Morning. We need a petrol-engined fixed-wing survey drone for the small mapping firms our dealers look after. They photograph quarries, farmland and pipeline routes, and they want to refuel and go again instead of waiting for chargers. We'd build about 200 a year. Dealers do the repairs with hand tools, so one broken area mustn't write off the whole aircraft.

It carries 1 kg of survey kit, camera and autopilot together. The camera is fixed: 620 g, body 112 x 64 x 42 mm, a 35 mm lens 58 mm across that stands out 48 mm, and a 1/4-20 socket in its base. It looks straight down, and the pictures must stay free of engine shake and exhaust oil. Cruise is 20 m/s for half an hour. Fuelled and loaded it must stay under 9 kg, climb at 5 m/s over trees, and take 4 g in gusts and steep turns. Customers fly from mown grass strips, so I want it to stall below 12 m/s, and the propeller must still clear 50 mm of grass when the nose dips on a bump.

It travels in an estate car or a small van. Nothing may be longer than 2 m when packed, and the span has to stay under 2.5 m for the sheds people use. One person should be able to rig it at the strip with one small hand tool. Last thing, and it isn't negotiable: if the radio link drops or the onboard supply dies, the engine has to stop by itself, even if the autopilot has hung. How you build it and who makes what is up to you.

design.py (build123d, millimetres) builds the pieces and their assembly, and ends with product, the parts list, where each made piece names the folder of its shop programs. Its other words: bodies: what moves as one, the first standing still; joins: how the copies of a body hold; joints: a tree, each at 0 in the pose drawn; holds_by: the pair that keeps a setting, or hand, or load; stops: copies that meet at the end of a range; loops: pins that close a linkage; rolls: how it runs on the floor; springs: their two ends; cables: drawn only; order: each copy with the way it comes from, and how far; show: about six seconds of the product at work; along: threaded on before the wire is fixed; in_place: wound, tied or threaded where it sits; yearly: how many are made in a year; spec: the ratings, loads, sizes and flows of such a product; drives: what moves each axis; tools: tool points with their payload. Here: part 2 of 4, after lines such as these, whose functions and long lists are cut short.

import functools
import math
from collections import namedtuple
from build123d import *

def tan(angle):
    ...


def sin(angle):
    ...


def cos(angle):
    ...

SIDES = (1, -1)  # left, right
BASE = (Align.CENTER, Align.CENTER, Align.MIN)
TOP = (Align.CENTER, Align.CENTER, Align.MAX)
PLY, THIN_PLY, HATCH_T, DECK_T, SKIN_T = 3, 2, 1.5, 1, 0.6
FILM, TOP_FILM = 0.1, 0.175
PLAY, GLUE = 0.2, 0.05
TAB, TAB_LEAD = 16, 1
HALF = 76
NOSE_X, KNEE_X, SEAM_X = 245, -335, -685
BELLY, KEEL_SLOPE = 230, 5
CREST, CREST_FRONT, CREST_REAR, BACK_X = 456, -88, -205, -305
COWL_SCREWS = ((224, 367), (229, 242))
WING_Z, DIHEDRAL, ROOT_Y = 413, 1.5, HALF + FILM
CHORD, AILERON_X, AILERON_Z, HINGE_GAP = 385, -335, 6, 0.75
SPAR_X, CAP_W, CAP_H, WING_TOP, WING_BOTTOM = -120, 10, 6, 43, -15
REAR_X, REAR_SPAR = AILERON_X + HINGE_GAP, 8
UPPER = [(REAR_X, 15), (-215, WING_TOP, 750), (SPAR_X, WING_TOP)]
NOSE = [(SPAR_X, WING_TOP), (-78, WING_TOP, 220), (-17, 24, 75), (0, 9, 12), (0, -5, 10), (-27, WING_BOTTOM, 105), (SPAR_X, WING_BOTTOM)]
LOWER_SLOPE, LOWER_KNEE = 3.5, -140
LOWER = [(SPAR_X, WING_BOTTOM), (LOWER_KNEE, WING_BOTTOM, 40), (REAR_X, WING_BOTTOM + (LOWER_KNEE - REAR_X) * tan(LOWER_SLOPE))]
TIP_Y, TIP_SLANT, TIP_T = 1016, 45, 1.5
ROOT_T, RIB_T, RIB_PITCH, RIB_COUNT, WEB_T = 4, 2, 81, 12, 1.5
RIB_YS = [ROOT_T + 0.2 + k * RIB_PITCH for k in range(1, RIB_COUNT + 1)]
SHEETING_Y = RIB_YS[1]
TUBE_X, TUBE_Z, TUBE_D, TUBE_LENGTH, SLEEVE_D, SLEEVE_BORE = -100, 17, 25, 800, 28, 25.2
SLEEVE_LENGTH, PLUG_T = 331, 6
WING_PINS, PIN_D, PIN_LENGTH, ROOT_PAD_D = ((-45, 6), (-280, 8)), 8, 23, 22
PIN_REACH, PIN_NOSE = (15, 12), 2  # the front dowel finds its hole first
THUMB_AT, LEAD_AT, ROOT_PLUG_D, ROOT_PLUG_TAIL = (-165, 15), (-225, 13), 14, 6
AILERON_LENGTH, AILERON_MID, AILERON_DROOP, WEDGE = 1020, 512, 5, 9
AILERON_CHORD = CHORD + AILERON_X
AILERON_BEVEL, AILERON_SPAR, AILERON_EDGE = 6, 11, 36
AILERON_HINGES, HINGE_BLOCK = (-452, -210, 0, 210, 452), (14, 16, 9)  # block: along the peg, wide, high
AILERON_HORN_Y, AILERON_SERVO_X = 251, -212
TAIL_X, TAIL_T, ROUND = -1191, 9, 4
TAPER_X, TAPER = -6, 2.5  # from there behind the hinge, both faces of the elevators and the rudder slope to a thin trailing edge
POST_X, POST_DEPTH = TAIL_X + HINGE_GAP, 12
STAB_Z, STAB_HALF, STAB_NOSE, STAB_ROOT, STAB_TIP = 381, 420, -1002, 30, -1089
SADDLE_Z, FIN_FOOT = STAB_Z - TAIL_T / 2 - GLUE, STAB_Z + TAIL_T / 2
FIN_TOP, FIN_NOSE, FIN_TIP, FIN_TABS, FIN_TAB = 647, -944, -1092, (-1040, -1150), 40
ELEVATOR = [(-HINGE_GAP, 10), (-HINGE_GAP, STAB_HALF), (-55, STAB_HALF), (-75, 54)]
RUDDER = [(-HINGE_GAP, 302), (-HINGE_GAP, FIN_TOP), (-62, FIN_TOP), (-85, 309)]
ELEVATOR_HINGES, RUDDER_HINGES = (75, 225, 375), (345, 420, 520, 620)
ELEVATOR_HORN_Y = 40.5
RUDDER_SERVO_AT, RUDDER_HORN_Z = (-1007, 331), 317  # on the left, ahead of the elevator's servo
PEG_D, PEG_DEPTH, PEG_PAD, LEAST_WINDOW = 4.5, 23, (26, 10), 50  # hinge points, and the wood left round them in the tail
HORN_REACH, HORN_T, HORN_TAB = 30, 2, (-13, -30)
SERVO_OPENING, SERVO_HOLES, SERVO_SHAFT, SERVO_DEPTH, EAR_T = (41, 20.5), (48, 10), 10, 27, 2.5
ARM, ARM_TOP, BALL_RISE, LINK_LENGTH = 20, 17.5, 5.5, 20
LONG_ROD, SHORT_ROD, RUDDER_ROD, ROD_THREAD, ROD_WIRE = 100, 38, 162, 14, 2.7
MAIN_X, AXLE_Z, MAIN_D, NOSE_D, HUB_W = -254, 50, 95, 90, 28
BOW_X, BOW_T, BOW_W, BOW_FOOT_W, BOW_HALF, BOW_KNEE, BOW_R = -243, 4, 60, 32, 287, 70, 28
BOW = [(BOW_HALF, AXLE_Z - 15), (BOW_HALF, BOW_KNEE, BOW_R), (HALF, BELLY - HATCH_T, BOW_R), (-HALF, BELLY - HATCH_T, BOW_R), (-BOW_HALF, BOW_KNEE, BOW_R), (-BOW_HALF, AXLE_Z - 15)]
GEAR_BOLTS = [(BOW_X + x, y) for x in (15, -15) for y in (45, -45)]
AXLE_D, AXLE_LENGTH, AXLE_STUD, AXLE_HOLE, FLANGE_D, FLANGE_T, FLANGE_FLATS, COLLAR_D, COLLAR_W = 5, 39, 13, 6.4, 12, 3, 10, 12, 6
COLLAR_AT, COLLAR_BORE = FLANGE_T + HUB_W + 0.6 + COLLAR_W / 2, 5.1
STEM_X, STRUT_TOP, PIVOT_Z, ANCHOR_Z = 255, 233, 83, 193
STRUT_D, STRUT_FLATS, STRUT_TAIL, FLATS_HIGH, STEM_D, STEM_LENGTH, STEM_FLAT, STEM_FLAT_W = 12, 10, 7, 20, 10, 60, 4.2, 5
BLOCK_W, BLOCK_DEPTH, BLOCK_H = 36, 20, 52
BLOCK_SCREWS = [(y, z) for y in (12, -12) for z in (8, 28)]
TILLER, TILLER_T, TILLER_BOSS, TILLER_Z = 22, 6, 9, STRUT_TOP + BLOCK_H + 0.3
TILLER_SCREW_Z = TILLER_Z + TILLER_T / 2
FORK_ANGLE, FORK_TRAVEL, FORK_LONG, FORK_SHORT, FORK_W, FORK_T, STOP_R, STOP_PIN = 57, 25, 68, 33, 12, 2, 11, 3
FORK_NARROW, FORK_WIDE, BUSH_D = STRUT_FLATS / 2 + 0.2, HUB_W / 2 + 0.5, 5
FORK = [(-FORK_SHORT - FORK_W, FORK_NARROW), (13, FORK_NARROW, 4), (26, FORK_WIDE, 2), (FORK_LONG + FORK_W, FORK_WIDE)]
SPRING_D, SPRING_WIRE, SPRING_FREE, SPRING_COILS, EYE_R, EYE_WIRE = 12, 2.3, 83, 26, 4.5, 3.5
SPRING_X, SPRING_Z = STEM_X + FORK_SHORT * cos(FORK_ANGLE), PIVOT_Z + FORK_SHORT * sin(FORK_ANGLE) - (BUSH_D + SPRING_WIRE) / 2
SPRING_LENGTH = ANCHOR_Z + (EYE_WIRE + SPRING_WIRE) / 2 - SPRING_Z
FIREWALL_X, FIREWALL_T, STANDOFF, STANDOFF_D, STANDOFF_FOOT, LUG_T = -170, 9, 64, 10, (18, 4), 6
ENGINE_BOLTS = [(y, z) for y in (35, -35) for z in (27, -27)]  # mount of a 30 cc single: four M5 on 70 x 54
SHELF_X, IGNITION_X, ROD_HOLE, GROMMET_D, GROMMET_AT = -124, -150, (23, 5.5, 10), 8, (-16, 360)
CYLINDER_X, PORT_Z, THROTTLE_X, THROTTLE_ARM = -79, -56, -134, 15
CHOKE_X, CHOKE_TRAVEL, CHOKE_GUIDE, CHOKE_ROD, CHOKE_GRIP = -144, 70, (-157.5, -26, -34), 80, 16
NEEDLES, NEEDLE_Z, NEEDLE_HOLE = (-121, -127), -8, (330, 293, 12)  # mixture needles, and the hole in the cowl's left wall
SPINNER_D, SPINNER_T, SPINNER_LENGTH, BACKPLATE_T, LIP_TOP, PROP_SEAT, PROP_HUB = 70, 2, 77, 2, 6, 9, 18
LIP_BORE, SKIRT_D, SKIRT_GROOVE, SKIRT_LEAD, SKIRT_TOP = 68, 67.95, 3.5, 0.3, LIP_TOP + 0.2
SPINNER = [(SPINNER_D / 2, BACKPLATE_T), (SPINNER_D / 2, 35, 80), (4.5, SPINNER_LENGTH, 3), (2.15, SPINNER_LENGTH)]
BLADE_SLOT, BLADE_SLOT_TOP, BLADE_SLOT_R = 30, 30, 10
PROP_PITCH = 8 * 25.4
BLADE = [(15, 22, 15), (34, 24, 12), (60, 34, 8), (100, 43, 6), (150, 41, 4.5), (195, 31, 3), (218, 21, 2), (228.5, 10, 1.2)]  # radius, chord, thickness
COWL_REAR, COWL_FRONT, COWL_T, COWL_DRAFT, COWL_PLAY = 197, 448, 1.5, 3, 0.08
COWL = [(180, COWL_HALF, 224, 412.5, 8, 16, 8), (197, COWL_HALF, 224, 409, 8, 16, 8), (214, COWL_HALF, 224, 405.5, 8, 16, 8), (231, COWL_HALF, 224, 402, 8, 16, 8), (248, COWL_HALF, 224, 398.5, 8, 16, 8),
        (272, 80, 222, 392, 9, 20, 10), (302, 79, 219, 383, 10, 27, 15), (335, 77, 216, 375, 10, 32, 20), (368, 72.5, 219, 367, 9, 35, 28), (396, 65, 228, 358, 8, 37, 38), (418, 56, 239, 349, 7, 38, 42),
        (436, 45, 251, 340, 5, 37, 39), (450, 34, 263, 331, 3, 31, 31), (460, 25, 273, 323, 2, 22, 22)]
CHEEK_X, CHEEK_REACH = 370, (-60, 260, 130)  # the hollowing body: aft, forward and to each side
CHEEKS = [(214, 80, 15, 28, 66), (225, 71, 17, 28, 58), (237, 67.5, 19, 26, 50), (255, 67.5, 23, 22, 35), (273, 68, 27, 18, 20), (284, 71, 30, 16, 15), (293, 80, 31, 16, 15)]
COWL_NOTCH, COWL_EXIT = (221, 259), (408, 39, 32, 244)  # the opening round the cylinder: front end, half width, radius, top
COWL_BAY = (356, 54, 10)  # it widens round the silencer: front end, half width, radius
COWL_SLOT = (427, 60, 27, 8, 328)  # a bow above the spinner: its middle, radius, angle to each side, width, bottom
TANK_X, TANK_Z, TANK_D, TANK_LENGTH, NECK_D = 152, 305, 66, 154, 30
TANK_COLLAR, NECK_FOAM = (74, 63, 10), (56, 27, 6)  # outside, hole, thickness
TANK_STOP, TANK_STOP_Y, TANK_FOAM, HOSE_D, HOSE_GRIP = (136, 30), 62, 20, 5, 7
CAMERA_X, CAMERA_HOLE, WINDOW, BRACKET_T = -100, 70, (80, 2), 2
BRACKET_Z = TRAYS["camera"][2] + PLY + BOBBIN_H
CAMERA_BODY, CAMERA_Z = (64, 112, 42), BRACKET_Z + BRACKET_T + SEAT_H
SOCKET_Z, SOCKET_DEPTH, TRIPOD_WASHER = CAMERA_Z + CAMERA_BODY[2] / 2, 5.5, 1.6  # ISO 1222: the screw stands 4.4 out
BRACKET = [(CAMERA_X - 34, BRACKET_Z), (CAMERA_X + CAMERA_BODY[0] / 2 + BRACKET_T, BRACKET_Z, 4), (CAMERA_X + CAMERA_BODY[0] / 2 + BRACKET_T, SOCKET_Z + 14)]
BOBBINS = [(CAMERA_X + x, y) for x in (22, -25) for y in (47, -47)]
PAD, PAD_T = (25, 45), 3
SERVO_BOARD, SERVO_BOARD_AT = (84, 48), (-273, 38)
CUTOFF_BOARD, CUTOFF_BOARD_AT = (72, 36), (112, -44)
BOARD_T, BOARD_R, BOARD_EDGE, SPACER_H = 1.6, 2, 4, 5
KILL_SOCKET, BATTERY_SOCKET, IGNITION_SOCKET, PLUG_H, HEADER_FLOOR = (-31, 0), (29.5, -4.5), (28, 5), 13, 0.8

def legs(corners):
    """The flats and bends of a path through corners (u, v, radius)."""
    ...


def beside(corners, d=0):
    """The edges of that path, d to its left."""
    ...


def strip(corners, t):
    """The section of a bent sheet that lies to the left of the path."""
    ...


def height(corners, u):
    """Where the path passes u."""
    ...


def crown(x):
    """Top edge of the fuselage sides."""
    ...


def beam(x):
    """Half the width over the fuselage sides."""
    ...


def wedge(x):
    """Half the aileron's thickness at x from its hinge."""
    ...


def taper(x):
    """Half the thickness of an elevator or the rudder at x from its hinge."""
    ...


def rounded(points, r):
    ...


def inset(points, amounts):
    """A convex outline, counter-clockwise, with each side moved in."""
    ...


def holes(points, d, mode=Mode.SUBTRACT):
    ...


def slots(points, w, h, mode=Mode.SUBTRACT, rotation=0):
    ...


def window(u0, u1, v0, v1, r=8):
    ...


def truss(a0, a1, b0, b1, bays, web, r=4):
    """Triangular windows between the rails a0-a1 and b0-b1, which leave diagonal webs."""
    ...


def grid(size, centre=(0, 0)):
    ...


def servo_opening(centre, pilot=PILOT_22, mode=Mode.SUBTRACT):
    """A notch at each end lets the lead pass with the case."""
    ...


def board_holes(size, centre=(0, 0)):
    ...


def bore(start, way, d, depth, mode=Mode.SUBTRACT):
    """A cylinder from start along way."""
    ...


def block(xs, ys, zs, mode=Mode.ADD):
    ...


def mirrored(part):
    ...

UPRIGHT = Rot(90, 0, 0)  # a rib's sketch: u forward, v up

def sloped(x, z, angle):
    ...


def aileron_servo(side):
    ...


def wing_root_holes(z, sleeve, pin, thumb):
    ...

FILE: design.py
def cowl_loft(wall):
    """Top and bottom are crowned, and have draft to each side."""
    sections = []
    for k, (x, half, bottom, top, rise, r_top, r_bottom) in enumerate(COWL):
        a, b = COWL[max(k - 1, 0)], COWL[min(k + 1, len(COWL) - 1)]
        dy, d0, d1 = (wall * math.hypot(1, (b[i] - a[i]) / (b[0] - a[0])) for i in (1, 2, 3))
        y, z0, z1, most = half - dy, bottom + d0, top - d1, max(dy, d0, d1)
        crest, belly = (0, z1 + rise, 0.8 * (half - r_top) * half / rise), (0, z0 - y * tan(COWL_DRAFT), 10 * (half - r_bottom) + 10)
        corners = [(y, z1, r_top - most), crest, (-y, z1, r_top - most), (-y, z0, r_bottom - most), belly, (y, z0, r_bottom - most)]
        edges = beside([(y, z0), *corners, (y, z1)])[1:-1]
        sections.append(Plane.YZ.offset(x) * Wire([*edges, Edge.make_line(edges[-1] @ 1, edges[0] @ 0)]))
    return Solid.make_loft(sections)


def cheek_hollow(wall):
    """A horseshoe that lies round the nose, under the spinner."""
    (rear, front, wide), sections = CHEEK_REACH, []
    for k, (z, half, rise, angle, r) in enumerate(CHEEKS):
        a, b = CHEEKS[max(k - 1, 0)], CHEEKS[min(k + 1, len(CHEEKS) - 1)]
        y = half - rear * tan(angle)
        edges = beside([(rear, -y), (half / tan(angle), 0, r + wall / 2), (rear, y)], wall * math.hypot(1, (b[1] - a[1]) / (b[0] - a[0])))
        rim = Wire.make_polygon([edges[-1] @ 1, (rear, wide), (front, wide), (front, -wide), (rear, -wide), edges[0] @ 0], close=False)
        sections.append(Plane(sloped(CHEEK_X, z, rise)) * Wire([*edges, *rim.edges()]))
    return Solid.make_loft(sections)


def cowl_body(wall):
    """The solid that lies wall under the cowl's skin."""
    return cowl_loft(wall) - cheek_hollow(wall)


def make_cowl():
    (front, half, r, top), (slot_x, slot_r, slot_angle, slot_w, slot_z) = COWL_EXIT, COWL_SLOT
    with BuildPart() as part:
        add(cowl_body(0))
        block((COWL_REAR, COWL_FRONT), (-2 * HALF, 2 * HALF), (0, CREST), Mode.INTERSECT)
        add(cowl_body(COWL_T), mode=Mode.SUBTRACT)
        block((0, COWL_NOTCH[0]), (-2 * HALF, 2 * HALF), (0, COWL_NOTCH[1]), Mode.SUBTRACT)
        with BuildSketch(Plane.XY.offset(top)):
            for end, y, radius in ((front, half, r), COWL_BAY):
                add(rounded([(x, s * y) for s in SIDES for x in (0, end)[::s]][::-1], radius))
        extrude(amount=top, dir=(0, 0, -1), mode=Mode.SUBTRACT)
        with BuildSketch(Plane.XY.offset(slot_z)):
            SlotArc(Edge.make_circle(slot_r, Plane((slot_x - slot_r, 0, 0)), -slot_angle, slot_angle), slot_w)
        extrude(amount=CREST - slot_z, mode=Mode.SUBTRACT)
        for x, z in COWL_SCREWS:
            bore((x, -2 * HALF, z), (0, 1, 0), 3.4, 4 * HALF)
        bore((NEEDLE_HOLE[0], 0, NEEDLE_HOLE[1]), (0, 1, 0), NEEDLE_HOLE[2], 2 * HALF)
    return part.part


def make_cowl_packer():
    return tube(14, 3.4, HATCH_T)


# Wing; the pieces of the left panel, along +y from its root
def wing_section(glue):
    edges = [e for path in (UPPER, NOSE, LOWER) for e in beside(path, -glue)]
    return Face(Wire([*edges, Edge.make_line(edges[-1] @ 1, edges[0] @ 0)]))


def panel_room(start=None, end=None, tip=0):
    """All that lies between the upright root and the slanted tip, or between two stations."""
    zs = (WING_BOTTOM - 10, WING_TOP + 10)
    near = [(10, start or z * tan(DIHEDRAL), z) for z in zs]
    far = [(10, end or TIP_Y + z * tan(TIP_SLANT) - tip / cos(TIP_SLANT), z) for z in zs]
    return Solid.extrude(Face(Wire.make_polygon(near + far[::-1])), (-CHORD, 0, 0))


def wing_cover(path, t, start=None, end=None):
    """A skin on that part of the section, with square-cut edges."""
    room = panel_room(start, end)
    faces = [(Face.extrude(Plane.XZ.offset(10) * e, (0, TIP_Y + 100, 0)) & room).faces()[0] for e in beside(path)]
    return Solid.thicken(Shell(faces), -t)


@functools.cache
def cover(path_name, t, start=None, end=None):
    with BuildPart() as part:
        add(wing_cover({"nose": NOSE, "upper": UPPER, "lower": LOWER}[path_name], t, start, end))
        if path_name == "lower" and start:
            with BuildSketch(Plane(aileron_servo(1))):
                servo_opening((-SERVO_SHAFT, 0), 2.6, Mode.ADD)
            extrude(amount=1, both=True, mode=Mode.SUBTRACT)
    return part.part


def make_left_nose_skin():
    return cover("nose", SKIN_T)


def make_right_nose_skin():
    return mirrored(make_left_nose_skin())


def make_left_upper_sheeting():
    return cover("upper", SKIN_T, end=SHEETING_Y)


def make_right_upper_sheeting():
    return mirrored(make_left_upper_sheeting())


def make_left_lower_sheeting():
    return cover("lower", SKIN_T, end=SHEETING_Y)


def make_right_lower_sheeting():
    return mirrored(make_left_lower_sheeting())


def make_left_upper_film():
    return cover("upper", TOP_FILM, start=SHEETING_Y)


def make_right_upper_film():
    return mirrored(make_left_upper_film())


def make_left_lower_film():
    return cover("lower", FILM, start=SHEETING_Y)


def make_right_lower_film():
    return mirrored(make_left_lower_film())


def rib_outline(glue):
    add(wing_section(glue))
    slots([(REAR_X, 0)], 2 * REAR_SPAR, 100)
    slots([(SPAR_X, z) for z in (WING_TOP, WING_BOTTOM)], CAP_W + PLAY, 2 * CAP_H + 4 * (glue - GLUE))


def rib_window(front, rear, rim):
    xs = (front, (front + rear) / 2, rear)
    top, bottom = (NOSE[:4], NOSE[4:]) if front > SPAR_X else (UPPER, LOWER)
    low = [(x, height(bottom, x) + rim if front < SPAR_X else WING_BOTTOM + rim + 1) for x in (rear, front)]
    add(rounded([(x, height([*top[:-1], top[-1][:2]], x) - rim) for x in xs] + low, 5), mode=Mode.SUBTRACT)


def rib(k=None):
    """The first four ribs take the sleeve, which lies lower in each as the panel rises."""
    with BuildPart() as part:
        with BuildSketch():
            rib_outline(GLUE)
            rib_window(-22, -74 if k is not None else -104, 6)
            for front, rear in ((-136, -192), (-199, -250), (-257, -304)):
                rib_window(front, rear, 9 if k in (2, 3) else 6)
            if k is not None:
                holes([(TUBE_X, TUBE_Z / cos(DIHEDRAL) - RIB_YS[k] * tan(DIHEDRAL))], SLEEVE_D + PLAY)
            if k in (2, 3):
                x = AILERON_SERVO_X + SERVO_SHAFT
                slots([(x, height(LOWER, x))], 2 * TAB + 2 * PLAY, 2 * PLY + PLAY, rotation=-LOWER_SLOPE)
        extrude(amount=RIB_T / 2, both=True)
    return part.part


def make_first_rib():
    return rib(0)


def make_second_rib():
    return rib(1)


def make_third_rib():
    return rib(2)


def make_fourth_rib():
    return rib(3)


def make_outer_rib():
    return rib()


def make_root_rib():
    with BuildPart() as part:
        with BuildSketch():
            rib_outline(3 * GLUE)
            wing_root_holes(0, SLEEVE_D + 0.1, PIN_D + 0.05, BLIND_NUTS[6][2])
            rib_window(-182, -210, 9)
            rib_window(-240, -266, 8)
        extrude(amount=ROOT_T / 2, both=True)
    return part.part


def make_tip_plate():
    slanted = wing_section(2 * GLUE).transform_geometry(Matrix([[1, 0, 0, 0], [0, 1 / cos(TIP_SLANT), 0, 0], [0, 0, 1, 0]]))
    with BuildPart() as part:
        with BuildSketch():
            add(slanted)
            add(slanted.moved(Pos(0, -TIP_T * tan(TIP_SLANT))), mode=Mode.INTERSECT)
        extrude(amount=TIP_T / 2, both=True)
    return part.part


CAP_ZS = {"upper": WING_TOP - CAP_H / 2, "lower": WING_BOTTOM + CAP_H / 2}
REAR_SECTION = [(x, height(path, x)) for path, s in ((LOWER, 1), (UPPER, -1)) for x in (REAR_X, REAR_X + REAR_SPAR)[::s]]
WING_PEGS = [AILERON_MID + y for y in AILERON_HINGES]


def spar_cap(which):
    with BuildPart() as part:
        with Locations((0, TIP_Y / 2, CAP_ZS[which])):
            Box(CAP_W, TIP_Y + 200, CAP_H)
        add(panel_room(tip=TIP_T), mode=Mode.INTERSECT)
    return part.part


def make_upper_spar_cap():
    return spar_cap("upper")


def make_lower_spar_cap():
    return spar_cap("lower")


@functools.cache
def make_left_rear_spar():
    with BuildPart() as part:
        with BuildSketch(Plane.XZ.offset(10)):
            Polygon(*REAR_SECTION, align=None)
        extrude(amount=TIP_Y + 100, dir=(0, 1, 0))
        add(panel_room(tip=TIP_T), mode=Mode.INTERSECT)
        for y in WING_PEGS:
            bore((REAR_X, y, AILERON_Z), (1, 0, 0), PEG_D, REAR_SPAR)
    return part.part


def make_right_rear_spar():
    return mirrored(make_left_rear_spar())


def make_shear_web():
    with BuildPart() as part:
        with BuildSketch():
            Rectangle(RIB_PITCH - RIB_T - PLAY, WING_TOP - WING_BOTTOM - 1)
            holes([(s * 19, 0) for s in SIDES], 24)
        extrude(amount=-WEB_T)
    return part.part


SERVO_PLATE_YS = [y - aileron_servo(1).position.Y for y in RIB_YS[2:4]]


def make_wing_servo_plate():
    near, far = SERVO_PLATE_YS
    with BuildPart() as part:
        with BuildSketch():
            slots([(0, (near + far) / 2)], 66, far - near - RIB_T, Mode.ADD)
            slots([(0, (near + far) / 2)], 2 * TAB, far - near + RIB_T, Mode.ADD)
            servo_opening((0, 0))
            window(-24, 24, 20, far - 9, 6)
        extrude(amount=-PLY)
    return part.part


def tube(d, hole, length):
    with BuildPart() as part:
        with BuildSketch():
            Circle(d / 2)
            Circle(hole / 2, mode=Mode.SUBTRACT)
        extrude(amount=length)
    return part.part


def make_fuselage_sleeve():
    return tube(SLEEVE_D, SLEEVE_BORE, 2 * HALF)


def make_wing_sleeve():
    return tube(SLEEVE_D, SLEEVE_BORE, SLEEVE_LENGTH)


def make_sleeve_plug():  # stops the wing tube
    return tube(SLEEVE_BORE - 2 * GLUE, 12, PLUG_T)


def make_root_pad():  # doubles the root rib at the dowels and the thumb screw
    return tube(ROOT_PAD_D, PIN_D + GLUE, ROOT_T)


def make_wing_pin():
    with BuildPart() as part:
        Cylinder(PIN_D / 2, PIN_LENGTH, align=BASE)
        chamfer(part.edges().filter_by(GeomType.CIRCLE), PIN_NOSE)
    return part.part


def make_hinge_block():  # behind a spar, it beds the rest of a hinge's peg
    with BuildPart() as part:
        Box(*HINGE_BLOCK, align=(Align.MIN, Align.CENTER, Align.CENTER))
        bore((0, 0, 0), (1, 0, 0), PEG_D, HINGE_BLOCK[0])
    return part.part


# Ailerons
AILERON_SPAR_SECTION = [(x, s * z) for s in SIDES for x, z in ((-HINGE_GAP, 1), (-AILERON_BEVEL, wedge(-AILERON_BEVEL)), (-AILERON_SPAR, wedge(-AILERON_SPAR)))[::s]]
TRAILING_SECTION = [(x, s * wedge(x)) for s in SIDES for x in (-AILERON_EDGE, -AILERON_CHORD)[::s]]
HORN_OFF = AILERON_HORN_Y - AILERON_MID
HORN_BLOCK = 9


def make_aileron_spar():
    with BuildPart() as part:
        with BuildSketch(Plane.XZ):
            Polygon(*AILERON_SPAR_SECTION, align=None)
        extrude(amount=AILERON_LENGTH / 2, both=True)
        for y in AILERON_HINGES:
            bore((0, y, 0), (-1, 0, 0), PEG_D, PEG_DEPTH)
    return part.part


def make_trailing_edge():
    with BuildPart() as part:
        with BuildSketch(Plane.XZ):
            Polygon(*TRAILING_SECTION, align=None)
        extrude(amount=AILERON_LENGTH / 2, both=True)
    return part.part


def aileron_rib(t):
    with BuildPart() as part:
        with BuildSketch():
            Polygon(*[(x, s * wedge(x)) for s in SIDES for x in (-AILERON_SPAR, -AILERON_EDGE)[::s]], align=None)
        extrude(amount=t / 2, both=True)
    return part.part


def make_aileron_rib():
    return aileron_rib(PLY)


def make_horn_block():
    return aileron_rib(HORN_BLOCK)


def aileron_face(up):
    """On the upper (1) or lower (-1) face; z points to the same side for both."""
    return Pos(0, 0, up * wedge(0)) * Rot(0, -up * WEDGE, 0)


def horn_slot(y, play):
    slots([(sum(HORN_TAB) / 2 / cos(WEDGE), y)], HORN_TAB[0] - HORN_TAB[1] + play, HORN_T + PLAY)


def make_aileron_film():
    front, rear = -AILERON_BEVEL / cos(WEDGE), -AILERON_CHORD / cos(WEDGE)
    with BuildPart() as part:
        with BuildSketch():
            slots([((front + rear) / 2, 0)], front - rear, AILERON_LENGTH, Mode.ADD)
            horn_slot(HORN_OFF, 1)
        extrude(amount=FILM / 2, both=True)
    return part.part


def make_backing_plate():
    with BuildPart() as part:
        with BuildSketch():
            add(rounded([(-7, -12), (-7, 12), (-40, 4), (-40, -4)], 3))
            horn_slot(0, 0.8)
        extrude(amount=HATCH_T)
    return part.part


def horn(face, through):
    """A blade with its eye on the hinge line; face(x) is the surface that it stands on, through(x) the end of its tab."""
    front, rear = HORN_TAB
    with BuildPart() as part:
        with BuildSketch():
            Polygon((front + 2, face(front + 2)), (-9, 16), (2.5, HORN_REACH - 3.7), (-2.5, HORN_REACH + 3.7), (-22, 20), (rear - 4, face(rear - 4)),
                    (rear, face(rear)), (rear, through(rear)), (front, through(front)), (front, face(front)), align=None)
            with Locations((0, HORN_REACH)):
                Circle(4.5)
            holes([(0, HORN_REACH)], 3.1)
        extrude(amount=HORN_T / 2, both=True)
    return part.part


def make_aileron_horn():
    return horn(lambda x: wedge(x) + FILM / cos(WEDGE), lambda x: -wedge(x) - FILM - HATCH_T)


def make_tail_horn():
    return horn(lambda x: taper(x) + FILM / cos(TAPER), lambda x: PLAY - taper(x))


# Tail: frames with a rounded nose, drawn about their mid plane
STAB_EDGE = [(STAB_TIP, -STAB_HALF), (STAB_NOSE, -STAB_ROOT), (STAB_NOSE, STAB_ROOT), (STAB_TIP, STAB_HALF)]
FIN_EDGE = [(FIN_NOSE, crown(FIN_NOSE) + DECK_T), (FIN_TIP, FIN_TOP)]
TAIL_PEGS = {"stabiliser": [(POST_X, s * y, 1) for s in SIDES for y in ELEVATOR_HINGES], "fin": [(POST_X, z, 1) for z in RUDDER_HINGES[1:]],
             "elevator": [(-HINGE_GAP, y, -1) for y in ELEVATOR_HINGES], "rudder": [(-HINGE_GAP, z, -1) for z in RUDDER_HINGES]}
TAIL_EDGES = {"stabiliser": STAB_EDGE, "fin": FIN_EDGE, "elevator": ELEVATOR[:2], "rudder": RUDDER[:2]}
TAIL_HORNS = {"stabiliser": (), "fin": (), "elevator": (ELEVATOR_HORN_Y,), "rudder": (RUDDER_HORN_Z,)}
TAPERED = {"elevator": ELEVATOR, "rudder": RUDDER}
PEG_HOLE = 22


def tapered_face(up):
    """On the upper (1) or lower (-1) face of an elevator or the rudder; x counts from the hinge, and z points to the same side for both."""
    return sloped(TAPER_X, up * TAIL_T / 2, up * TAPER) * Pos(-TAPER_X, 0, 0)


def tail_horn_slots(places):
    slots([(sum(HORN_TAB) / 2, v) for v in places], HORN_TAB[0] - HORN_TAB[1] + PLAY, HORN_T + PLAY)


def tail_plan(name):
    with BuildSketch() as plan:
        if name == "stabiliser":
            Polygon(*STAB_EDGE, (POST_X, STAB_HALF), (POST_X, -STAB_HALF), align=None)
            slots([(x, 0) for x in FIN_TABS], FIN_TAB + PLAY, TAIL_T + PLAY)
            for s in SIDES:  # solid over the boom's sides, where it is glued on
                truss((STAB_NOSE - 7, s * beam(STAB_NOSE - 7)), (STAB_TIP - 7, s * (STAB_HALF - 5)), (POST_X + 8, s * beam(POST_X + 8)), (POST_X + 8, s * (STAB_HALF - 5)), 5, 4.5)
            add(rounded([(x, s * (beam(x) - 5)) for s in SIDES for x in (FIN_TABS[0] - 26, FIN_TABS[1] + 26)[::s]], 5), mode=Mode.SUBTRACT)
        if name == "fin":
            step = STAB_NOSE + 0.5
            Polygon(*FIN_EDGE, (POST_X, FIN_TOP), (POST_X, FIN_FOOT), (step, FIN_FOOT), (step, crown(step) + DECK_T), align=None)
            slots([(x, STAB_Z + 1) for x in FIN_TABS], FIN_TAB, TAIL_T + 1, Mode.ADD)
            truss((FIN_NOSE - 14, FIN_FOOT + 7), (FIN_TIP - 6, FIN_TOP - 5), (POST_X + 7, FIN_FOOT + 7), (POST_X + 7, FIN_TOP - 5), 3, 4.5)
        if name == "elevator":
            Polygon(*ELEVATOR, align=None)
            truss((-8, 52), (-8, STAB_HALF - 4), (-71, 58), (-51, STAB_HALF - 4), 5, 4, 3)
        if name == "rudder":
            Polygon(*RUDDER, align=None)
            truss((-8, 325), (-8, FIN_TOP - 4), (-80, 314), (-58, FIN_TOP - 4), 4, 4, 3)
        with Locations(*[(u + way * (PEG_PAD[0] + 1) / 2, v) for u, v, way in TAIL_PEGS[name]]):
            RectangleRounded(PEG_PAD[0] - 1, PEG_PAD[1], 3)
        for wire in plan.sketch.face().inner_wires():  # corners that a pad cuts off a window stay solid
            if wire.length < LEAST_WINDOW:
                add(Face(wire))
    return plan.sketch.face()


def tail_frame(name):
    plan, nose = tail_plan(name), TAIL_EDGES[name]
    with BuildPart() as part:
        extrude(plan, TAIL_T / 2, both=True)
        fillet([e for e in part.edges().filter_by(Plane.XY) if all(any(math.dist((v.X, v.Y), p) < 0.01 for p in nose) for v in e.vertices())], ROUND)
        if name in TAPERED:
            split(bisect_by=Plane(tapered_face(1)), keep=Keep.BOTTOM)
            split(bisect_by=Plane(tapered_face(-1)), keep=Keep.TOP)
        for u, v, way in TAIL_PEGS[name]:
            bore((u, v, 0), (way, 0, 0), PEG_D, PEG_HOLE)
            add(Solid.make_cone(PEG_D / 2, 0, 0.3 * PEG_D, Plane((u + way * PEG_HOLE, v, 0), z_dir=(way, 0, 0))), mode=Mode.SUBTRACT)
        for v in TAIL_HORNS[name]:
            with BuildSketch():
                SlotCenterPoint((sum(HORN_TAB) / 2, v), (HORN_TAB[0], v), HORN_T + PLAY)
            extrude(amount=TAIL_T, both=True, mode=Mode.SUBTRACT)
    return part.part


def tail_film(outline, nose, horns=(), margin=ROUND):
    """It ends with the frame's flat face, margin behind the nose; nose: that side of the outline."""
    with BuildPart() as part:
        with BuildSketch():
            Polygon(*inset(outline, [margin if k in nose else 0 for k in range(len(outline))]), align=None)
            if horns:
                tail_horn_slots(horns)
        extrude(amount=FILM / 2, both=True)
    return part.part


def make_stabiliser_frame():
    return tail_frame("stabiliser")


def make_fin_frame():
    return tail_frame("fin")


def make_elevator_frame():
    return tail_frame("elevator")


def make_rudder_frame():
    return tail_frame("rudder")


def make_lower_stabiliser_film():
    """It leaves the wood bare over the boom."""
    front, rear = ((x, beam(x) + FILM + PLAY) for x in (STAB_NOSE, POST_X))
    return tail_film([front, STAB_EDGE[3], (POST_X, STAB_HALF), rear], (0,))


def make_upper_stabiliser_film():
    root = TAIL_T / 2 + PLAY
    return tail_film([(STAB_NOSE, root), *STAB_EDGE[2:], (POST_X, STAB_HALF), (POST_X, root)], (0, 1))


def make_fin_film():
    return tail_film([(FIN_NOSE - 2, FIN_FOOT + 2), FIN_EDGE[1], (POST_X, FIN_TOP), (POST_X, FIN_FOOT + 2)], (0,))


def tapered_film(outline, horns=()):
    return tail_film(outline, (0,), horns, -TAPER_X - HINGE_GAP)


def make_upper_elevator_film():
    return tapered_film(ELEVATOR)


def make_lower_elevator_film():
    return tapered_film(ELEVATOR, [ELEVATOR_HORN_Y])


def make_left_rudder_film():
    return tapered_film(RUDDER, [RUDDER_HORN_Z])


def make_right_rudder_film():
    return tapered_film(RUDDER)


# Landing gear
def make_gear_bow():
    leg = legs(BOW)[2]
    length = math.dist(leg.start, leg.end)
    with BuildPart() as part:
        extrude(Plane.YZ.offset(BOW_X) * strip(BOW, BOW_T), BOW_W / 2, both=True)
        for side in SIDES:
            top, foot = (Vector(0, side * y, z) for y, z in (leg.end, leg.start))
            with BuildSketch(Plane(top, x_dir=(1, 0, 0), z_dir=Vector(1, 0, 0).cross(foot - top))):
                for s in SIDES:
                    edge = [(BOW_X + s * BOW_W / 2, 0), *((MAIN_X + s * BOW_FOOT_W / 2, length + v) for v in (0, BOW_W))]
                    Polygon(*[*edge, (BOW_X + s * BOW_W, length + BOW_W), (BOW_X + s * BOW_W, 0)][::-s], align=None)
            extrude(amount=BOW_W, both=True, mode=Mode.SUBTRACT)
        for x, y in GEAR_BOLTS:
            bore((x, y, BELLY), (0, 0, -1), 4.5, 2 * BOW_T)
        fillet(part.edges().filter_by(Axis.Y).group_by(Axis.Z)[0], 10)
        bore((MAIN_X, -BOW_HALF, AXLE_Z), (0, 1, 0), AXLE_HOLE, 2 * BOW_HALF)
    return part.part


def turned(profile):
    """Revolves (radius, z) about z."""
    with BuildSketch(Plane.XZ) as section:
        Polygon(*profile, align=None)
    return revolve(section.sketch, Axis.Z)


AXLE_GROOVE, AXLE_RELIEF = (4.2, 3.2), (4.6, 2)  # diameter, width
AXLE = [(0, -AXLE_STUD), (AXLE_RELIEF[0] / 2, -AXLE_STUD), (3, 0.7 - AXLE_STUD), (3, -AXLE_RELIEF[1]), (AXLE_RELIEF[0] / 2, -AXLE_RELIEF[1]), (AXLE_RELIEF[0] / 2, 0),
        (FLANGE_D / 2, 0), (FLANGE_D / 2, FLANGE_T), (AXLE_D / 2, FLANGE_T),
        *[(d / 2, COLLAR_AT + s * AXLE_GROOVE[1] / 2) for s in (-1, 1) for d in (AXLE_D, AXLE_GROOVE[0])[::-s]], (AXLE_D / 2, AXLE_LENGTH - 0.5), (AXLE_D / 2 - 0.5, AXLE_LENGTH), (0, AXLE_LENGTH)]


def make_main_axle():
    with BuildPart() as part:
        turned(AXLE)
        for s in SIDES:
            block((s * FLANGE_FLATS / 2, s * FLANGE_D), (-FLANGE_D, FLANGE_D), (0, FLANGE_T), Mode.SUBTRACT)
    return part.part


def make_wheel_collar():
    with BuildPart() as part:
        Cylinder(COLLAR_D / 2, COLLAR_W)
        chamfer(part.edges().filter_by(GeomType.CIRCLE), 0.4)
        Hole(COLLAR_BORE / 2)
        bore((0, 0, 0), (1, 0, 0), 3, COLLAR_D)
    return part.part


STRUT_PIVOT, STRUT_ANCHOR, STRUT_SCREW = (z - STRUT_TOP for z in (PIVOT_Z, ANCHOR_Z, TILLER_SCREW_Z))
STRUT_END = STRUT_PIVOT - STRUT_TAIL
STEM_R = (STEM_D - 0.08) / 2
STRUT = [(0, STRUT_END), (STRUT_D / 2 - 0.8, STRUT_END), (STRUT_D / 2, STRUT_END + 0.8), (STRUT_D / 2, 0), (STEM_R, 0), (STEM_R, STEM_LENGTH - 0.6), (STEM_R - 0.6, STEM_LENGTH), (0, STEM_LENGTH)]


def make_nose_strut():
    with BuildPart() as part:
        turned(STRUT)
        for s in SIDES:
            block((-STRUT_D, STRUT_D), (s * STRUT_FLATS / 2, s * STRUT_D), (STRUT_END, STRUT_PIVOT + FLATS_HIGH), Mode.SUBTRACT)
        block((-STEM_D, STEM_D), (STEM_FLAT, STEM_D), [STRUT_SCREW + s * STEM_FLAT_W / 2 for s in SIDES], Mode.SUBTRACT)  # the set screw's flat; the land above it keeps the strut in
        bore((0, -STRUT_D, STRUT_PIVOT), (0, 1, 0), BUSH_D, 2 * STRUT_D)
        bore((0, -STRUT_D, STRUT_PIVOT + STOP_R), (0, 1, 0), STOP_PIN, 2 * STRUT_D)
        bore((-STRUT_D, 0, STRUT_ANCHOR), (1, 0, 0), 4, 2 * STRUT_D)
    return part.part


BLOCK_BORE = STEM_X - NOSE_X


def make_steering_block():
    with BuildPart() as part:
        with Locations((BLOCK_DEPTH / 2, 0, 0)):
            Box(BLOCK_DEPTH, BLOCK_W, BLOCK_H, align=BASE)
        bore((BLOCK_BORE, 0, 0), (0, 0, 1), STEM_D, BLOCK_H)
        for y, z in BLOCK_SCREWS:
            bore((0, y, z), (1, 0, 0), 4, BLOCK_DEPTH)
    return part.part

def make_steering_arm():
    with BuildPart() as part:
        with BuildSketch():
            Polygon((-9, 0), (-4.5, -TILLER), (4.5, -TILLER), (9, 0), (7, TILLER_BOSS), (-7, TILLER_BOSS), align=None)
            with Locations((0, -TILLER)):
                Circle(4.5)
            holes([(0, 0)], STEM_D)
            holes([(0, -TILLER)], 3)
        extrude(amount=TILLER_T)
        bore((0, 0, TILLER_T / 2), (0, 1, 0), 3, 10)
    return part.part


@functools.cache
def make_left_fork_arm():
    """Its arc slot stops the fork at both ends of its travel."""
    stops = [Vector(-sin(a), -cos(a)) * STOP_R for a in (FORK_ANGLE - 1, FORK_ANGLE - FORK_TRAVEL / 2, FORK_ANGLE - FORK_TRAVEL + 1)]
    with BuildPart() as part:
        extrude(strip(FORK, FORK_T), 2 * FORK_W, both=True)
        with BuildSketch(Plane.XZ):
            with Locations(((FORK_LONG - FORK_SHORT) / 2, 0)):
                SlotCenterToCenter(FORK_LONG + FORK_SHORT, FORK_W)
            add(rounded([(-26, 0), (-10, -15), (-1, -15), (9, 0)], 4))
            SlotArc(Edge.make_three_point_arc(*stops), STOP_PIN + 0.5, mode=Mode.SUBTRACT)
            holes([(u, 0) for u in (-FORK_SHORT, 0, FORK_LONG)], 3.2)
        extrude(amount=-2 * FORK_WIDE, mode=Mode.INTERSECT)
    return part.part


def make_right_fork_arm():
    return mirrored(make_left_fork_arm())


BUSH_R, BUSH_BORE, STANDOFF_BORE = (BUSH_D - 0.05) / 2, 3.1, 5.5


def spacer(r, hole, length):
    with BuildPart() as part:
        Cylinder(r, length, align=BASE)
        chamfer(part.edges().filter_by(GeomType.CIRCLE), 0.3)
        bore((0, 0, 0), (0, 0, 1), hole, length)
    return part.part


def make_pivot_bush():
    return spacer(BUSH_R, BUSH_BORE, 2 * FORK_NARROW)


def make_nose_axle():
    return spacer(BUSH_R, BUSH_BORE, 2 * FORK_WIDE)


def make_fork_spring():
    r, wire = (SPRING_D - SPRING_WIRE) / 2, SPRING_WIRE - 0.04
    hook = 2 * r + 0.6
    with BuildPart() as part:
        with Locations((0, 0, hook)):
            add(tube(SPRING_D, SPRING_D - 2 * SPRING_WIRE, SPRING_LENGTH - 2 * hook))
        for z, way in ((0, 1), (SPRING_LENGTH, -1)):
            with Locations(Pos(0, 0, z + way * r) * UPRIGHT):
                Torus(r, wire / 2)
            bore((0, -r, z + way * (hook + 1)), (0, 1, 0), wire - 0.3, 2 * r, Mode.ADD)
        Box(2 * SPRING_D, 2 * SPRING_D, SPRING_LENGTH, align=BASE, mode=Mode.INTERSECT)
    return part.part


# Engine mount, spinner, linkage and payload
STANDOFF_CONE = 2


def make_engine_standoff():  # its foot spreads the bolt's pull over the plywood
    (foot, t), r = STANDOFF_FOOT, STANDOFF_D / 2
    with BuildPart() as part:
        turned([(0, 0), (foot / 2, 0), (foot / 2, t), (r + STANDOFF_CONE, t), (r, t + STANDOFF_CONE), (r, STANDOFF), (0, STANDOFF)])
        ends = part.edges().filter_by(GeomType.CIRCLE).group_by(Axis.Z)
        chamfer(ends[0] + ends[-1], 0.3)
        bore((0, 0, 0), (0, 0, 1), STANDOFF_BORE, STANDOFF)
    return part.part


BACKPLATE = [(5, 0), (SPINNER_D / 2, 0), (SPINNER_D / 2, LIP_TOP), (17, LIP_TOP), (17, PROP_SEAT), (5, PROP_SEAT)]


def make_spinner_backplate():  # bore for the 10 mm propeller shaft
    with BuildPart() as part:
        turned(BACKPLATE)
        with BuildSketch(Plane.XY.offset(BACKPLATE_T)):
            Circle(LIP_BORE / 2)
            Circle(LIP_BORE / 2 - SKIRT_GROOVE, mode=Mode.SUBTRACT)
        extrude(amount=LIP_TOP - BACKPLATE_T, mode=Mode.SUBTRACT)
        chamfer(part.edges().filter_by(GeomType.CIRCLE).group_by(Axis.Z)[-2].sort_by(SortBy.RADIUS)[-2], SKIRT_LEAD)
    return part.part


def make_spinner_cone():
    with BuildPart() as part:
        revolve(Plane.XZ * strip(SPINNER, SPINNER_T), Axis.Z)
        with BuildSketch():
            Circle(SPINNER_D)
            Circle(SKIRT_D / 2, mode=Mode.SUBTRACT)
        extrude(amount=SKIRT_TOP, mode=Mode.SUBTRACT)
        chamfer(part.faces().sort_by(Axis.Z)[0].outer_wire().edges(), SKIRT_LEAD)
        with BuildSketch(Plane.XZ):
            RectangleRounded(BLADE_SLOT, 2 * BLADE_SLOT_TOP, BLADE_SLOT_R)
        extrude(amount=SPINNER_D, both=True, mode=Mode.SUBTRACT)
    return part.part


def rod(length):
    with BuildPart() as part:
        Cylinder(ROD_WIRE / 2, length)
        for s in SIDES:
            bore((0, 0, s * length / 2), (0, 0, -s), 3, ROD_THREAD, Mode.ADD)
    return part.part


def make_pushrod():
    return rod(LONG_ROD)


def make_steering_rod():
    return rod(SHORT_ROD)


def make_rudder_rod():
    return rod(RUDDER_ROD)


CHOKE_BEND = 5


def make_choke_rod():  # threaded into its ball link; its foot is the finger's grip under the cowl
    path = Wire([Plane.XZ * edge for edge in beside([(0, 0), (0, CHOKE_ROD, CHOKE_BEND), (CHOKE_GRIP, CHOKE_ROD)])])
    with BuildPart() as part:
        with BuildSketch():
            Circle(ROD_WIRE / 2)
        sweep(path=path)
        Cylinder(1.5, ROD_THREAD, align=BASE)
    return part.part


def make_camera_bracket():
    with BuildPart() as part:
        extrude(Plane.XZ * strip(BRACKET, BRACKET_T), 56, both=True)
        with BuildSketch(Plane.XY.offset(BRACKET_Z - 1)):
            add(rounded([(x, s * CAMERA_HOLE / 2) for s in SIDES for x in (CAMERA_X - 80, CAMERA_X + 80)[::s]], 4))
        extrude(amount=CAMERA_Z - BRACKET_Z, dir=(0, 0, 1), mode=Mode.SUBTRACT)
        for x, y in BOBBINS:
            bore((x, y, BRACKET_Z), (0, 0, 1), 3.4, BRACKET_T)
        with BuildSketch(Plane.YZ.offset(CAMERA_X)):  # for the 1/4-20 tripod screw; a slot, as the four posts set the camera's height
            with Locations((0, SOCKET_Z)):
                SlotOverall(8.4, 6.8, rotation=90)
        extrude(amount=50, mode=Mode.SUBTRACT)
    return part.part


def foam(size, t):
    with BuildPart() as part:
        with BuildSketch():
            RectangleRounded(*size, 3)
        extrude(amount=t)
    return part.part


def make_foam_pad():
    return foam(PAD, PAD_T)


# The tank touches only foam, squeezed by up to a quarter: closed-cell polyethylene, which bears petrol
def make_tank_foam():
    return foam((46, TANK_STOP[1]), TANK_FOAM)


def make_tank_collar():
    return tube(*TANK_COLLAR)


def make_neck_foam():
    return tube(*NECK_FOAM)


def make_tank_stop():  # unscrewed, it lets the tank out
    with BuildPart() as part:
        with BuildSketch():
            RectangleRounded(*TANK_STOP, 3)
            holes([(s * TANK_STOP_Y, 0) for s in SIDES], 3.4)
        extrude(amount=-PLY)
    return part.part


def board(size):
    with BuildPart() as part:
        with BuildSketch():
            RectangleRounded(*size, BOARD_R)
            holes(board_holes(size), 3.2)
        extrude(amount=BOARD_T)
    return part.part


def make_servo_board():
    return board(SERVO_BOARD)


def make_cutoff_board():
    return board(CUTOFF_BOARD)


# Bought units
def wheel_hub(rim, spokes):
    with BuildPart() as part:
        turned([(AXLE_D / 2 + 0.05, -HUB_W / 2), *[(r, s * z) for s in (-1, 1) for r, z in ((6, HUB_W / 2), (7, 8), (rim - 4, 8), (rim - 2, 11), (rim, 11))[::-s]], (AXLE_D / 2 + 0.05, HUB_W / 2)])
        if spokes:
            with BuildSketch():
                with PolarLocations((rim + 3) / 2, spokes):
                    Rectangle(rim - 8, 2.5)
            extrude(amount=10.5, both=True)
    return part.part


def tyre(d, rim, width):
    with BuildPart() as part:
        with BuildSketch(Plane.XZ):
            with Locations(((d / 2 + rim) / 2, 0)):
                Rectangle(d / 2 - rim, width)
            fillet(vertices().group_by(Axis.X)[-1], width / 2 - 1)
            fillet(vertices().group_by(Axis.X)[0], width / 2 - 10.5)
        revolve(axis=Axis.Z)
    return part.part


def make_main_hub():
    return wheel_hub(24, 6)


def make_main_tyre():
    return tyre(MAIN_D, 24, 28)


def make_nose_hub():
    return wheel_hub(28, 0)


def make_nose_tyre():
    return tyre(NOSE_D, 28, 25)


def make_propeller():  # the blade sections are ellipses
    sections = []
    for r, chord, thick in BLADE:
        pitch = min(math.degrees(math.atan(PROP_PITCH / (2 * math.pi * r))), 34)
        plane = Plane((0, r, PROP_HUB / 2), x_dir=(-cos(pitch), 0, sin(pitch)), z_dir=(0, 1, 0))
        sections.append(Wire([Edge.make_ellipse(chord / 2, thick / 2, plane)]))
    blade = Solid.make_loft(sections)
    with BuildPart() as part:
        Cylinder(20, PROP_HUB, align=BASE)
        add([blade, blade.rotate(Axis.Z, 180)])
        bore((0, 0, 0), (0, 0, 1), 10.05, PROP_HUB)
    return part.part


WASHER_TOP = PROP_SEAT + PROP_HUB + 3
NUT_LENGTH = SPINNER_LENGTH - SPINNER_T - WASHER_TOP - 0.5  # short of the cone, so that its screw draws it onto the backplate


def make_propeller_washer():
    return spacer(15, 10.2, 3)


def make_adapter_nut():
    with BuildPart() as part:
        with BuildSketch():
            RegularPolygon(8.5, 6, major_radius=False)
        extrude(amount=16)
        Cylinder(3.5, NUT_LENGTH, align=BASE)
        bore((0, 0, 0), (0, 0, 1), 10, 13)
        bore((0, 0, NUT_LENGTH), (0, 0, -1), 4, 14)
    return part.part


MOUNT_X, HEAD_Z = FIREWALL_X + STANDOFF, -97
SILENCER_X, SILENCER_BOLTS = CYLINDER_X - 30, [(s * 16, PORT_Z) for s in SIDES]
FUEL_INLET, HALL_SENSOR, INTAKE_X, CHOKE_TAIL = (THROTTLE_X - 4, -8, 21), (-21, 0, 21), CHOKE_X - 7, 8


def make_engine_case():
    """Crankcase, finned cylinder, spark plug with its cap, pumping carburettor with its two needles and the choke's stops, and Hall sensor."""
    with BuildPart() as part:
        add(Solid.make_cone(14, 19, 34, Plane((-15, 0, 0), z_dir=(-1, 0, 0))))
        bore((-48, 0, 0), (-1, 0, 0), 56, -48 - MOUNT_X, Mode.ADD)
        with BuildSketch(Plane.YZ.offset(MOUNT_X)):
            for y, z in ENGINE_BOLTS[:2]:
                SlotCenterPoint((0, 0), (y, z), 13)
            holes(ENGINE_BOLTS, 5.3)
        extrude(amount=LUG_T)
        bore((CYLINDER_X, 0, 0), (0, 0, -1), 42, -HEAD_Z - 4, Mode.ADD)
        with BuildSketch(*[Plane.XY.offset(-z) for z in range(40, -HEAD_Z - 3, 5)]):
            with Locations((CYLINDER_X, 0)):
                Circle(28)
        extrude(amount=-1.8)
        for y in range(-21, 22, 7):
            reach = math.sqrt(25 ** 2 - y ** 2)
            block((CYLINDER_X - reach, CYLINDER_X + reach), (y - 0.9, y + 0.9), (HEAD_Z + 7, HEAD_Z))
        block((SILENCER_X, CYLINDER_X), (-22, 22), (PORT_Z - 10, PORT_Z + 10))
        add(Solid.make_cylinder(8, 20, Plane((CYLINDER_X - 6, 0, HEAD_Z + 4), z_dir=(-sin(55), 0, -cos(55)))))  # plug M10 x 1 in its cap
        block((MOUNT_X - 10, MOUNT_X), (-19, 15), (-19, 19))
        block((INTAKE_X, MOUNT_X - 10), (-17, 17), (-16, 16))
        for x in NEEDLES:
            bore((x, 17, NEEDLE_Z), (0, 1, 0), 4, 9, Mode.ADD)
            block((x - 0.4, x + 0.4), (24.5, 26), (NEEDLE_Z - 3, NEEDLE_Z + 3), Mode.SUBTRACT)
        stop = CHOKE_TRAVEL / 2 + math.degrees(math.asin(3 / CHOKE_TAIL))
        for s in SIDES:
            bore((CHOKE_X + CHOKE_TAIL * cos(stop), -17, s * CHOKE_TAIL * sin(stop)), (0, -1, 0), 2, 3.5, Mode.ADD)
        bore((CHOKE_X, -17, 0), (0, 1, 0), 5.1, 30)
        block((HALL_SENSOR[0] - 5, HALL_SENSOR[0] + 5), (-5, 5), (12, HALL_SENSOR[2]))
        bore(FUEL_INLET, (1, 0, 0), 4, 12, Mode.ADD)
        block((THROTTLE_X + 5, THROTTLE_X + 11), (FUEL_INLET[1] - 3, FUEL_INLET[1] + 3), (15, FUEL_INLET[2] + 3))
        bore(FUEL_INLET, (1, 0, 0), 3, 9)
        bore((INTAKE_X, 0, 0), (1, 0, 0), 13, 4)
        bore((THROTTLE_X, 17, 0), (0, -1, 0), 5.1, 30)
        bore((-15, 0, 0), (-1, 0, 0), 15.05, 50)
        bore((SILENCER_X, 0, PORT_Z), (1, 0, 0), 14, 8)
        for y, z in SILENCER_BOLTS:
            bore((SILENCER_X, y, z), (1, 0, 0), 5, 12)
    return part.part


def make_crankshaft():
    with BuildPart() as part:
        turned([(0, -64.5), (7.5, -64.5), (7.5, -14.7), (15, -14.7), (16, -6), (16, 0), (4.99, 0), (4.99, PROP_SEAT + PROP_HUB), (5, PROP_SEAT + PROP_HUB), (5, 41), (0, 41)])
    return part.part


def carburettor_lever(tail=0):
    with BuildPart() as part:
        with BuildSketch():
            SlotCenterPoint((0, THROTTLE_ARM / 2), (0, 0), 8)
            if tail:
                SlotCenterPoint((0, -tail / 2), (0, 0), 4)
            holes([(0, THROTTLE_ARM)], 3)
        extrude(amount=3)
        Cylinder(2.5, 30.3, align=TOP)
    return part.part


def make_throttle_lever():
    return carburettor_lever()


def make_choke_lever():
    return carburettor_lever(CHOKE_TAIL)


SILENCER_DEPTH, OUTLET, OUTLET_D, OUTLET_LENGTH = 32, (SILENCER_X - 25, 24), 12, 50
DEFLECTOR_GRIP, DEFLECTOR_WALL, DEFLECTOR_ANGLE, DEFLECTOR_REACH = 14, 2, 60, 85


def make_silencer():
    with BuildPart() as part:
        with BuildSketch(Plane.YZ.offset(SILENCER_X)):
            with Locations((0, PORT_Z)):
                RectangleRounded(78, 32, 12)
        extrude(amount=-SILENCER_DEPTH)
        bore((*OUTLET, PORT_Z), (0, 0, -1), OUTLET_D, OUTLET_LENGTH, Mode.ADD)
        bore((*OUTLET, PORT_Z), (0, 0, -1), OUTLET_D - 2, OUTLET_LENGTH)
        bore((SILENCER_X, 0, PORT_Z), (-1, 0, 0), 14, 26)
        bore((OUTLET[0] + 1, OUTLET[1], PORT_Z - 6), (0, -1, 0), 6, OUTLET[1])
        for y, z in SILENCER_BOLTS:
            bore((SILENCER_X, y, z), (-1, 0, 0), 5.4, SILENCER_DEPTH)
    return part.part


def make_exhaust_deflector():  # throws the oily exhaust down and to the left, clear of the camera's window
    knee = -DEFLECTOR_GRIP - 14
    path = Wire([Plane.YZ * edge for edge in beside([(0, 0), (0, knee, 20), (DEFLECTOR_REACH * sin(DEFLECTOR_ANGLE), knee - DEFLECTOR_REACH * cos(DEFLECTOR_ANGLE))])])
    with BuildPart() as part:
        with BuildSketch():
            Circle(OUTLET_D / 2 + DEFLECTOR_WALL)
            Circle(OUTLET_D / 2, mode=Mode.SUBTRACT)
        sweep(path=path)
    return part.part


def make_deflector_clip():  # a closed ring that squeezes the deflector's wall
    return tube(OUTLET_D + 2 * DEFLECTOR_WALL + 1, OUTLET_D + 2 * DEFLECTOR_WALL - 0.6, 6)


def make_grommet():
    with BuildPart() as part:
        turned([(HOSE_D / 2, -6), (GROMMET_D / 2 - 0.4, -6), (GROMMET_D / 2 + 0.15, -5), (GROMMET_D / 2 + 0.15, 0), (6, 0), (6, 2), (HOSE_D / 2, 2)])
    return part.part


TANK_TUBES = ((0, 7), (-7, -4), (7, -4))  # feed, fill, vent
VENT_RISER = (12, 12, 28)  # the vent tube is bent up by 45 degrees: the bend's place and radius, the mouth above the tank's axis
CLUNK = (12, 20, 10, 25)  # the weighted filter on the feed hose: diameter, length, gap to the tank's end, drop below its axis
CLUNK_LEAD, CLUNK_BEND = 30, 40  # that hose's straight run at each end, and its bends' radius


def make_fuel_tank():
    """A bottle with a rubber stopper and three brass tubes, which vents under its roof and feeds from its floor; z from its shoulder."""
    (feed_y, feed_z), _, (vent_y, vent_z) = TANK_TUBES
    knee, bend, mouth = VENT_RISER
    clunk_d, clunk_length, clunk_gap, drop = CLUNK
    clunk_end = clunk_gap - TANK_LENGTH
    riser = [(vent_z, 0), (vent_z, -knee, bend), (mouth, vent_z - mouth - knee)]
    pick_up = [(feed_z, 0), (feed_z, -CLUNK_LEAD, CLUNK_BEND), (-drop, clunk_end + CLUNK_LEAD + clunk_length, CLUNK_BEND), (-drop, clunk_end)]
    inner_lines = [(Wire([Plane.YZ.offset(y) * edge for edge in beside(way)]), d) for y, way, d in ((vent_y, riser, 4), (feed_y, pick_up, HOSE_D))]
    clunk = Pos(feed_y, -drop, clunk_end) * tube(clunk_d, 3, clunk_length)
    with BuildPart() as part:
        Cylinder(TANK_D / 2, TANK_LENGTH, align=TOP)
        fillet(part.edges().filter_by(GeomType.CIRCLE), 8)
        Cylinder(NECK_D / 2, 14, align=BASE)
        room = Solid.make_cylinder(TANK_D / 2 - 1, TANK_LENGTH - 2, Plane.XY.offset(1 - TANK_LENGTH))
        add(room.fillet(7, room.edges().filter_by(GeomType.CIRCLE)), mode=Mode.SUBTRACT)
        for y, z in TANK_TUBES:
            bore((y, z, 14), (0, 0, 1), 4, 8, Mode.ADD)
            bore((y, z, -2), (0, 0, 1), 3, 24)
        for path, d in inner_lines:
            with BuildSketch(Location(path @ 0)):
                Circle(d / 2)
                Circle(1.5, mode=Mode.SUBTRACT)
            sweep(path=path)
        add(clunk)
    return part.part


def make_fuel_dot():
    with BuildPart() as part:
        turned([(1.5, -14), (2, -14), (2, -6), (3, -6), (3, 0), (4.5, 0), (4, 1.2), (1.5, 1.2)])
    return part.part


def make_filler_plug():  # its stem is a tenth larger than the nipple's bore, and its head is waisted for the fingers
    with BuildPart() as part:
        turned([(0, -8), (1.3, -8), (1.65, -7), (1.65, 0), (3.5, 0), (3.5, 0.6), (2, 1.2), (2, 3), (4, 3.6), (4, 4.6), (3.6, 5), (0, 5)])
    return part.part


def make_hose_clip():
    return tube(HOSE_D + 1, 4, 3)


def make_servo_plug():  # polarised crimp housing with a locking ramp, on a KK 254 header
    with BuildPart() as part:
        block((-2.1, 2.1), (-3, 3), (HEADER_FLOOR, PLUG_H))
        block((-2.4, 2.4), (-3.8, 3.8), (7.2, PLUG_H))
        for y in (-2.54, 0, 2.54):
            block((-0.5, 0.5), (y - 0.5 - 0.2 * (y < 0), y + 0.5 + 0.2 * (y > 0)), (0, 7.1), Mode.SUBTRACT)
    return part.part


def root_connector(depth):
    """Half of the aileron's connector, z from the wing's root face into the wood that it is glued in."""
    turned([(0, 0), (ROOT_PLUG_D / 2, 0), (ROOT_PLUG_D / 2, depth), (9, depth), (9, depth + 1.5), (4, depth + 1.5), (4, depth + ROOT_PLUG_TAIL), (0, depth + ROOT_PLUG_TAIL)])


def make_root_socket():
    with BuildPart() as part:
        root_connector(2 * PLY + FILM)
        add(Solid.make_cone(5.6, 5, 0.6), mode=Mode.SUBTRACT)
        bore((0, 0, 0), (0, 0, 1), 10, 5)
        block((-1, 1), (4, 5.5), (0.6, 5))
    return part.part


def make_root_plug():  # keyed; it mates as the wing slides home on its dowels
    with BuildPart() as part:
        root_connector(ROOT_T)
        turned([(0, -4.5), (4, -4.5), (4.8, -3.7), (4.8, 0), (0, 0)])
        block((-1.3, 1.3), (-3.7, -5), (-4.5, 0), Mode.SUBTRACT)
    return part.part


@functools.cache
def make_servo_case():
    with BuildPart() as part:
        with Locations((-SERVO_SHAFT, 0, -SERVO_DEPTH)):
            Box(SERVO_OPENING[0] - 0.5, SERVO_OPENING[1] - 0.5, SERVO_DEPTH + 9, align=BASE)
        fillet(part.edges().filter_by(Axis.Z), 1.5)
        with BuildSketch():
            with Locations((-SERVO_SHAFT, 0)):
                RectangleRounded(55, 18, 2)
            holes(grid(SERVO_HOLES, (-SERVO_SHAFT, 0)), 2.5)
        extrude(amount=EAR_T)
        Cylinder(7, 11, align=BASE)
        bore((0, 0, 3), (0, 0, 1), 6.06, 8)
    return part.part


def make_servo_output():
    """The spline with the arm that is screwed onto it."""
    with BuildPart() as part:
        bore((0, 0, 3.1), (0, 0, 1), 6, 9, Mode.ADD)
        bore((0, 0, 11.2), (0, 0, 1), 11, ARM_TOP - 11.2, Mode.ADD)
        with BuildSketch(Plane.XY.offset(ARM_TOP)):
            SlotCenterPoint((ARM / 2, 0), (ARM, 0), 7)
            holes([(ARM, 0)], 3)
        extrude(amount=-3)
        bore((0, 0, ARM_TOP), (0, 0, 1), 5.5, 1.5, Mode.ADD)
    return part.part


def make_ball_link():
    with BuildPart() as part:
        Cylinder(5, 4)
        bore((4.5, 0, 0), (1, 0, 0), 3.8, 3, Mode.ADD)
        bore((7, 0, 0), (1, 0, 0), 5.5, LINK_LENGTH - 7, Mode.ADD)
        Sphere(3.55, mode=Mode.SUBTRACT)
        bore((8, 0, 0), (1, 0, 0), 3, LINK_LENGTH - 8)
    return part.part


def make_link_ball():
    with BuildPart() as part:
        Sphere(3.5)
        turned([(0, -BALL_RISE), (3, -BALL_RISE), (2.1, -2.7), (2.1, 3.5), (0, 3.5)])
        Hole(1.55)
    return part.part


def hinge_peg(way):
    add(Solid.make_cylinder(PEG_D / 2 - GLUE, 16.5, Plane((way * 2.5, 0, 0), z_dir=(way, 0, 0))))
    add(Solid.make_cone(PEG_D / 2 - GLUE, 0.8, 3, Plane((way * 19, 0, 0), z_dir=(way, 0, 0))))


def make_spring_anchor():
    """An eye screw; its collar bears on z = 0."""
    with BuildPart() as part:
        Cylinder(2, STRUT_D, align=TOP)
        Cylinder(4, 3.5, align=BASE)
        with Locations(Pos(0, 0, SPRING_X - STEM_X - STRUT_D / 2 - EYE_R) * Rot(0, 90, 0)):
            Torus(EYE_R, EYE_WIRE / 2)
    return part.part


def make_choke_guide():  # a screw eye
    reach, r = CHOKE_GUIDE[0] - FIREWALL_X, 3.4
    with BuildPart() as part:
        Cylinder(1.45, 8, align=TOP)
        Cylinder(1, reach - r, align=BASE)
        with Locations(Pos(0, 0, reach) * Rot(0, 90, 0)):
            Torus(r, 1.2)
    return part.part


def make_hinge_fork():
    with BuildPart() as part:
        hinge_peg(1)
        block((0, 2.5), (-1.6, 1.6), (-1.4, 1.4))
        bore((0, -1.6, 0), (0, 1, 0), 2.8, 3.2, Mode.ADD)
        block((-2, 2), (-0.65, 0.65), (-2, 2), Mode.SUBTRACT)
        bore((0, -1, 0), (0, 1, 0), 1.2, 2, Mode.ADD)
    return part.part


def make_hinge_tongue():
    with BuildPart() as part:
        hinge_peg(-1)
        block((-2.5, 0), (-0.6, 0.6), (-1.4, 1.4))
        bore((0, -0.6, 0), (0, 1, 0), 2.8, 1.2, Mode.ADD)
        bore((0, -1, 0), (0, 1, 0), 1.26, 2)
    return part.part


def make_wing_tube():
    with BuildPart() as part:
        Cylinder(TUBE_D / 2, TUBE_LENGTH, align=BASE)
        chamfer(part.edges().filter_by(GeomType.CIRCLE), 1)
        bore((0, 0, 0), (0, 0, 1), TUBE_D - 3, TUBE_LENGTH)
    return part.part


def make_camera():
    with BuildPart() as part:
        Box(*CAMERA_BODY, align=BASE)
        fillet(part.edges().filter_by(Axis.Z), 6)
        Cylinder(29, 18, align=TOP)
        Cylinder(27, 48, align=TOP)
        bore((0, 0, -48), (0, 0, 1), 42, 3)
        bore((CAMERA_BODY[0] / 2, 0, SOCKET_Z - CAMERA_Z), (-1, 0, 0), 6.35, SOCKET_DEPTH)
    return part.part
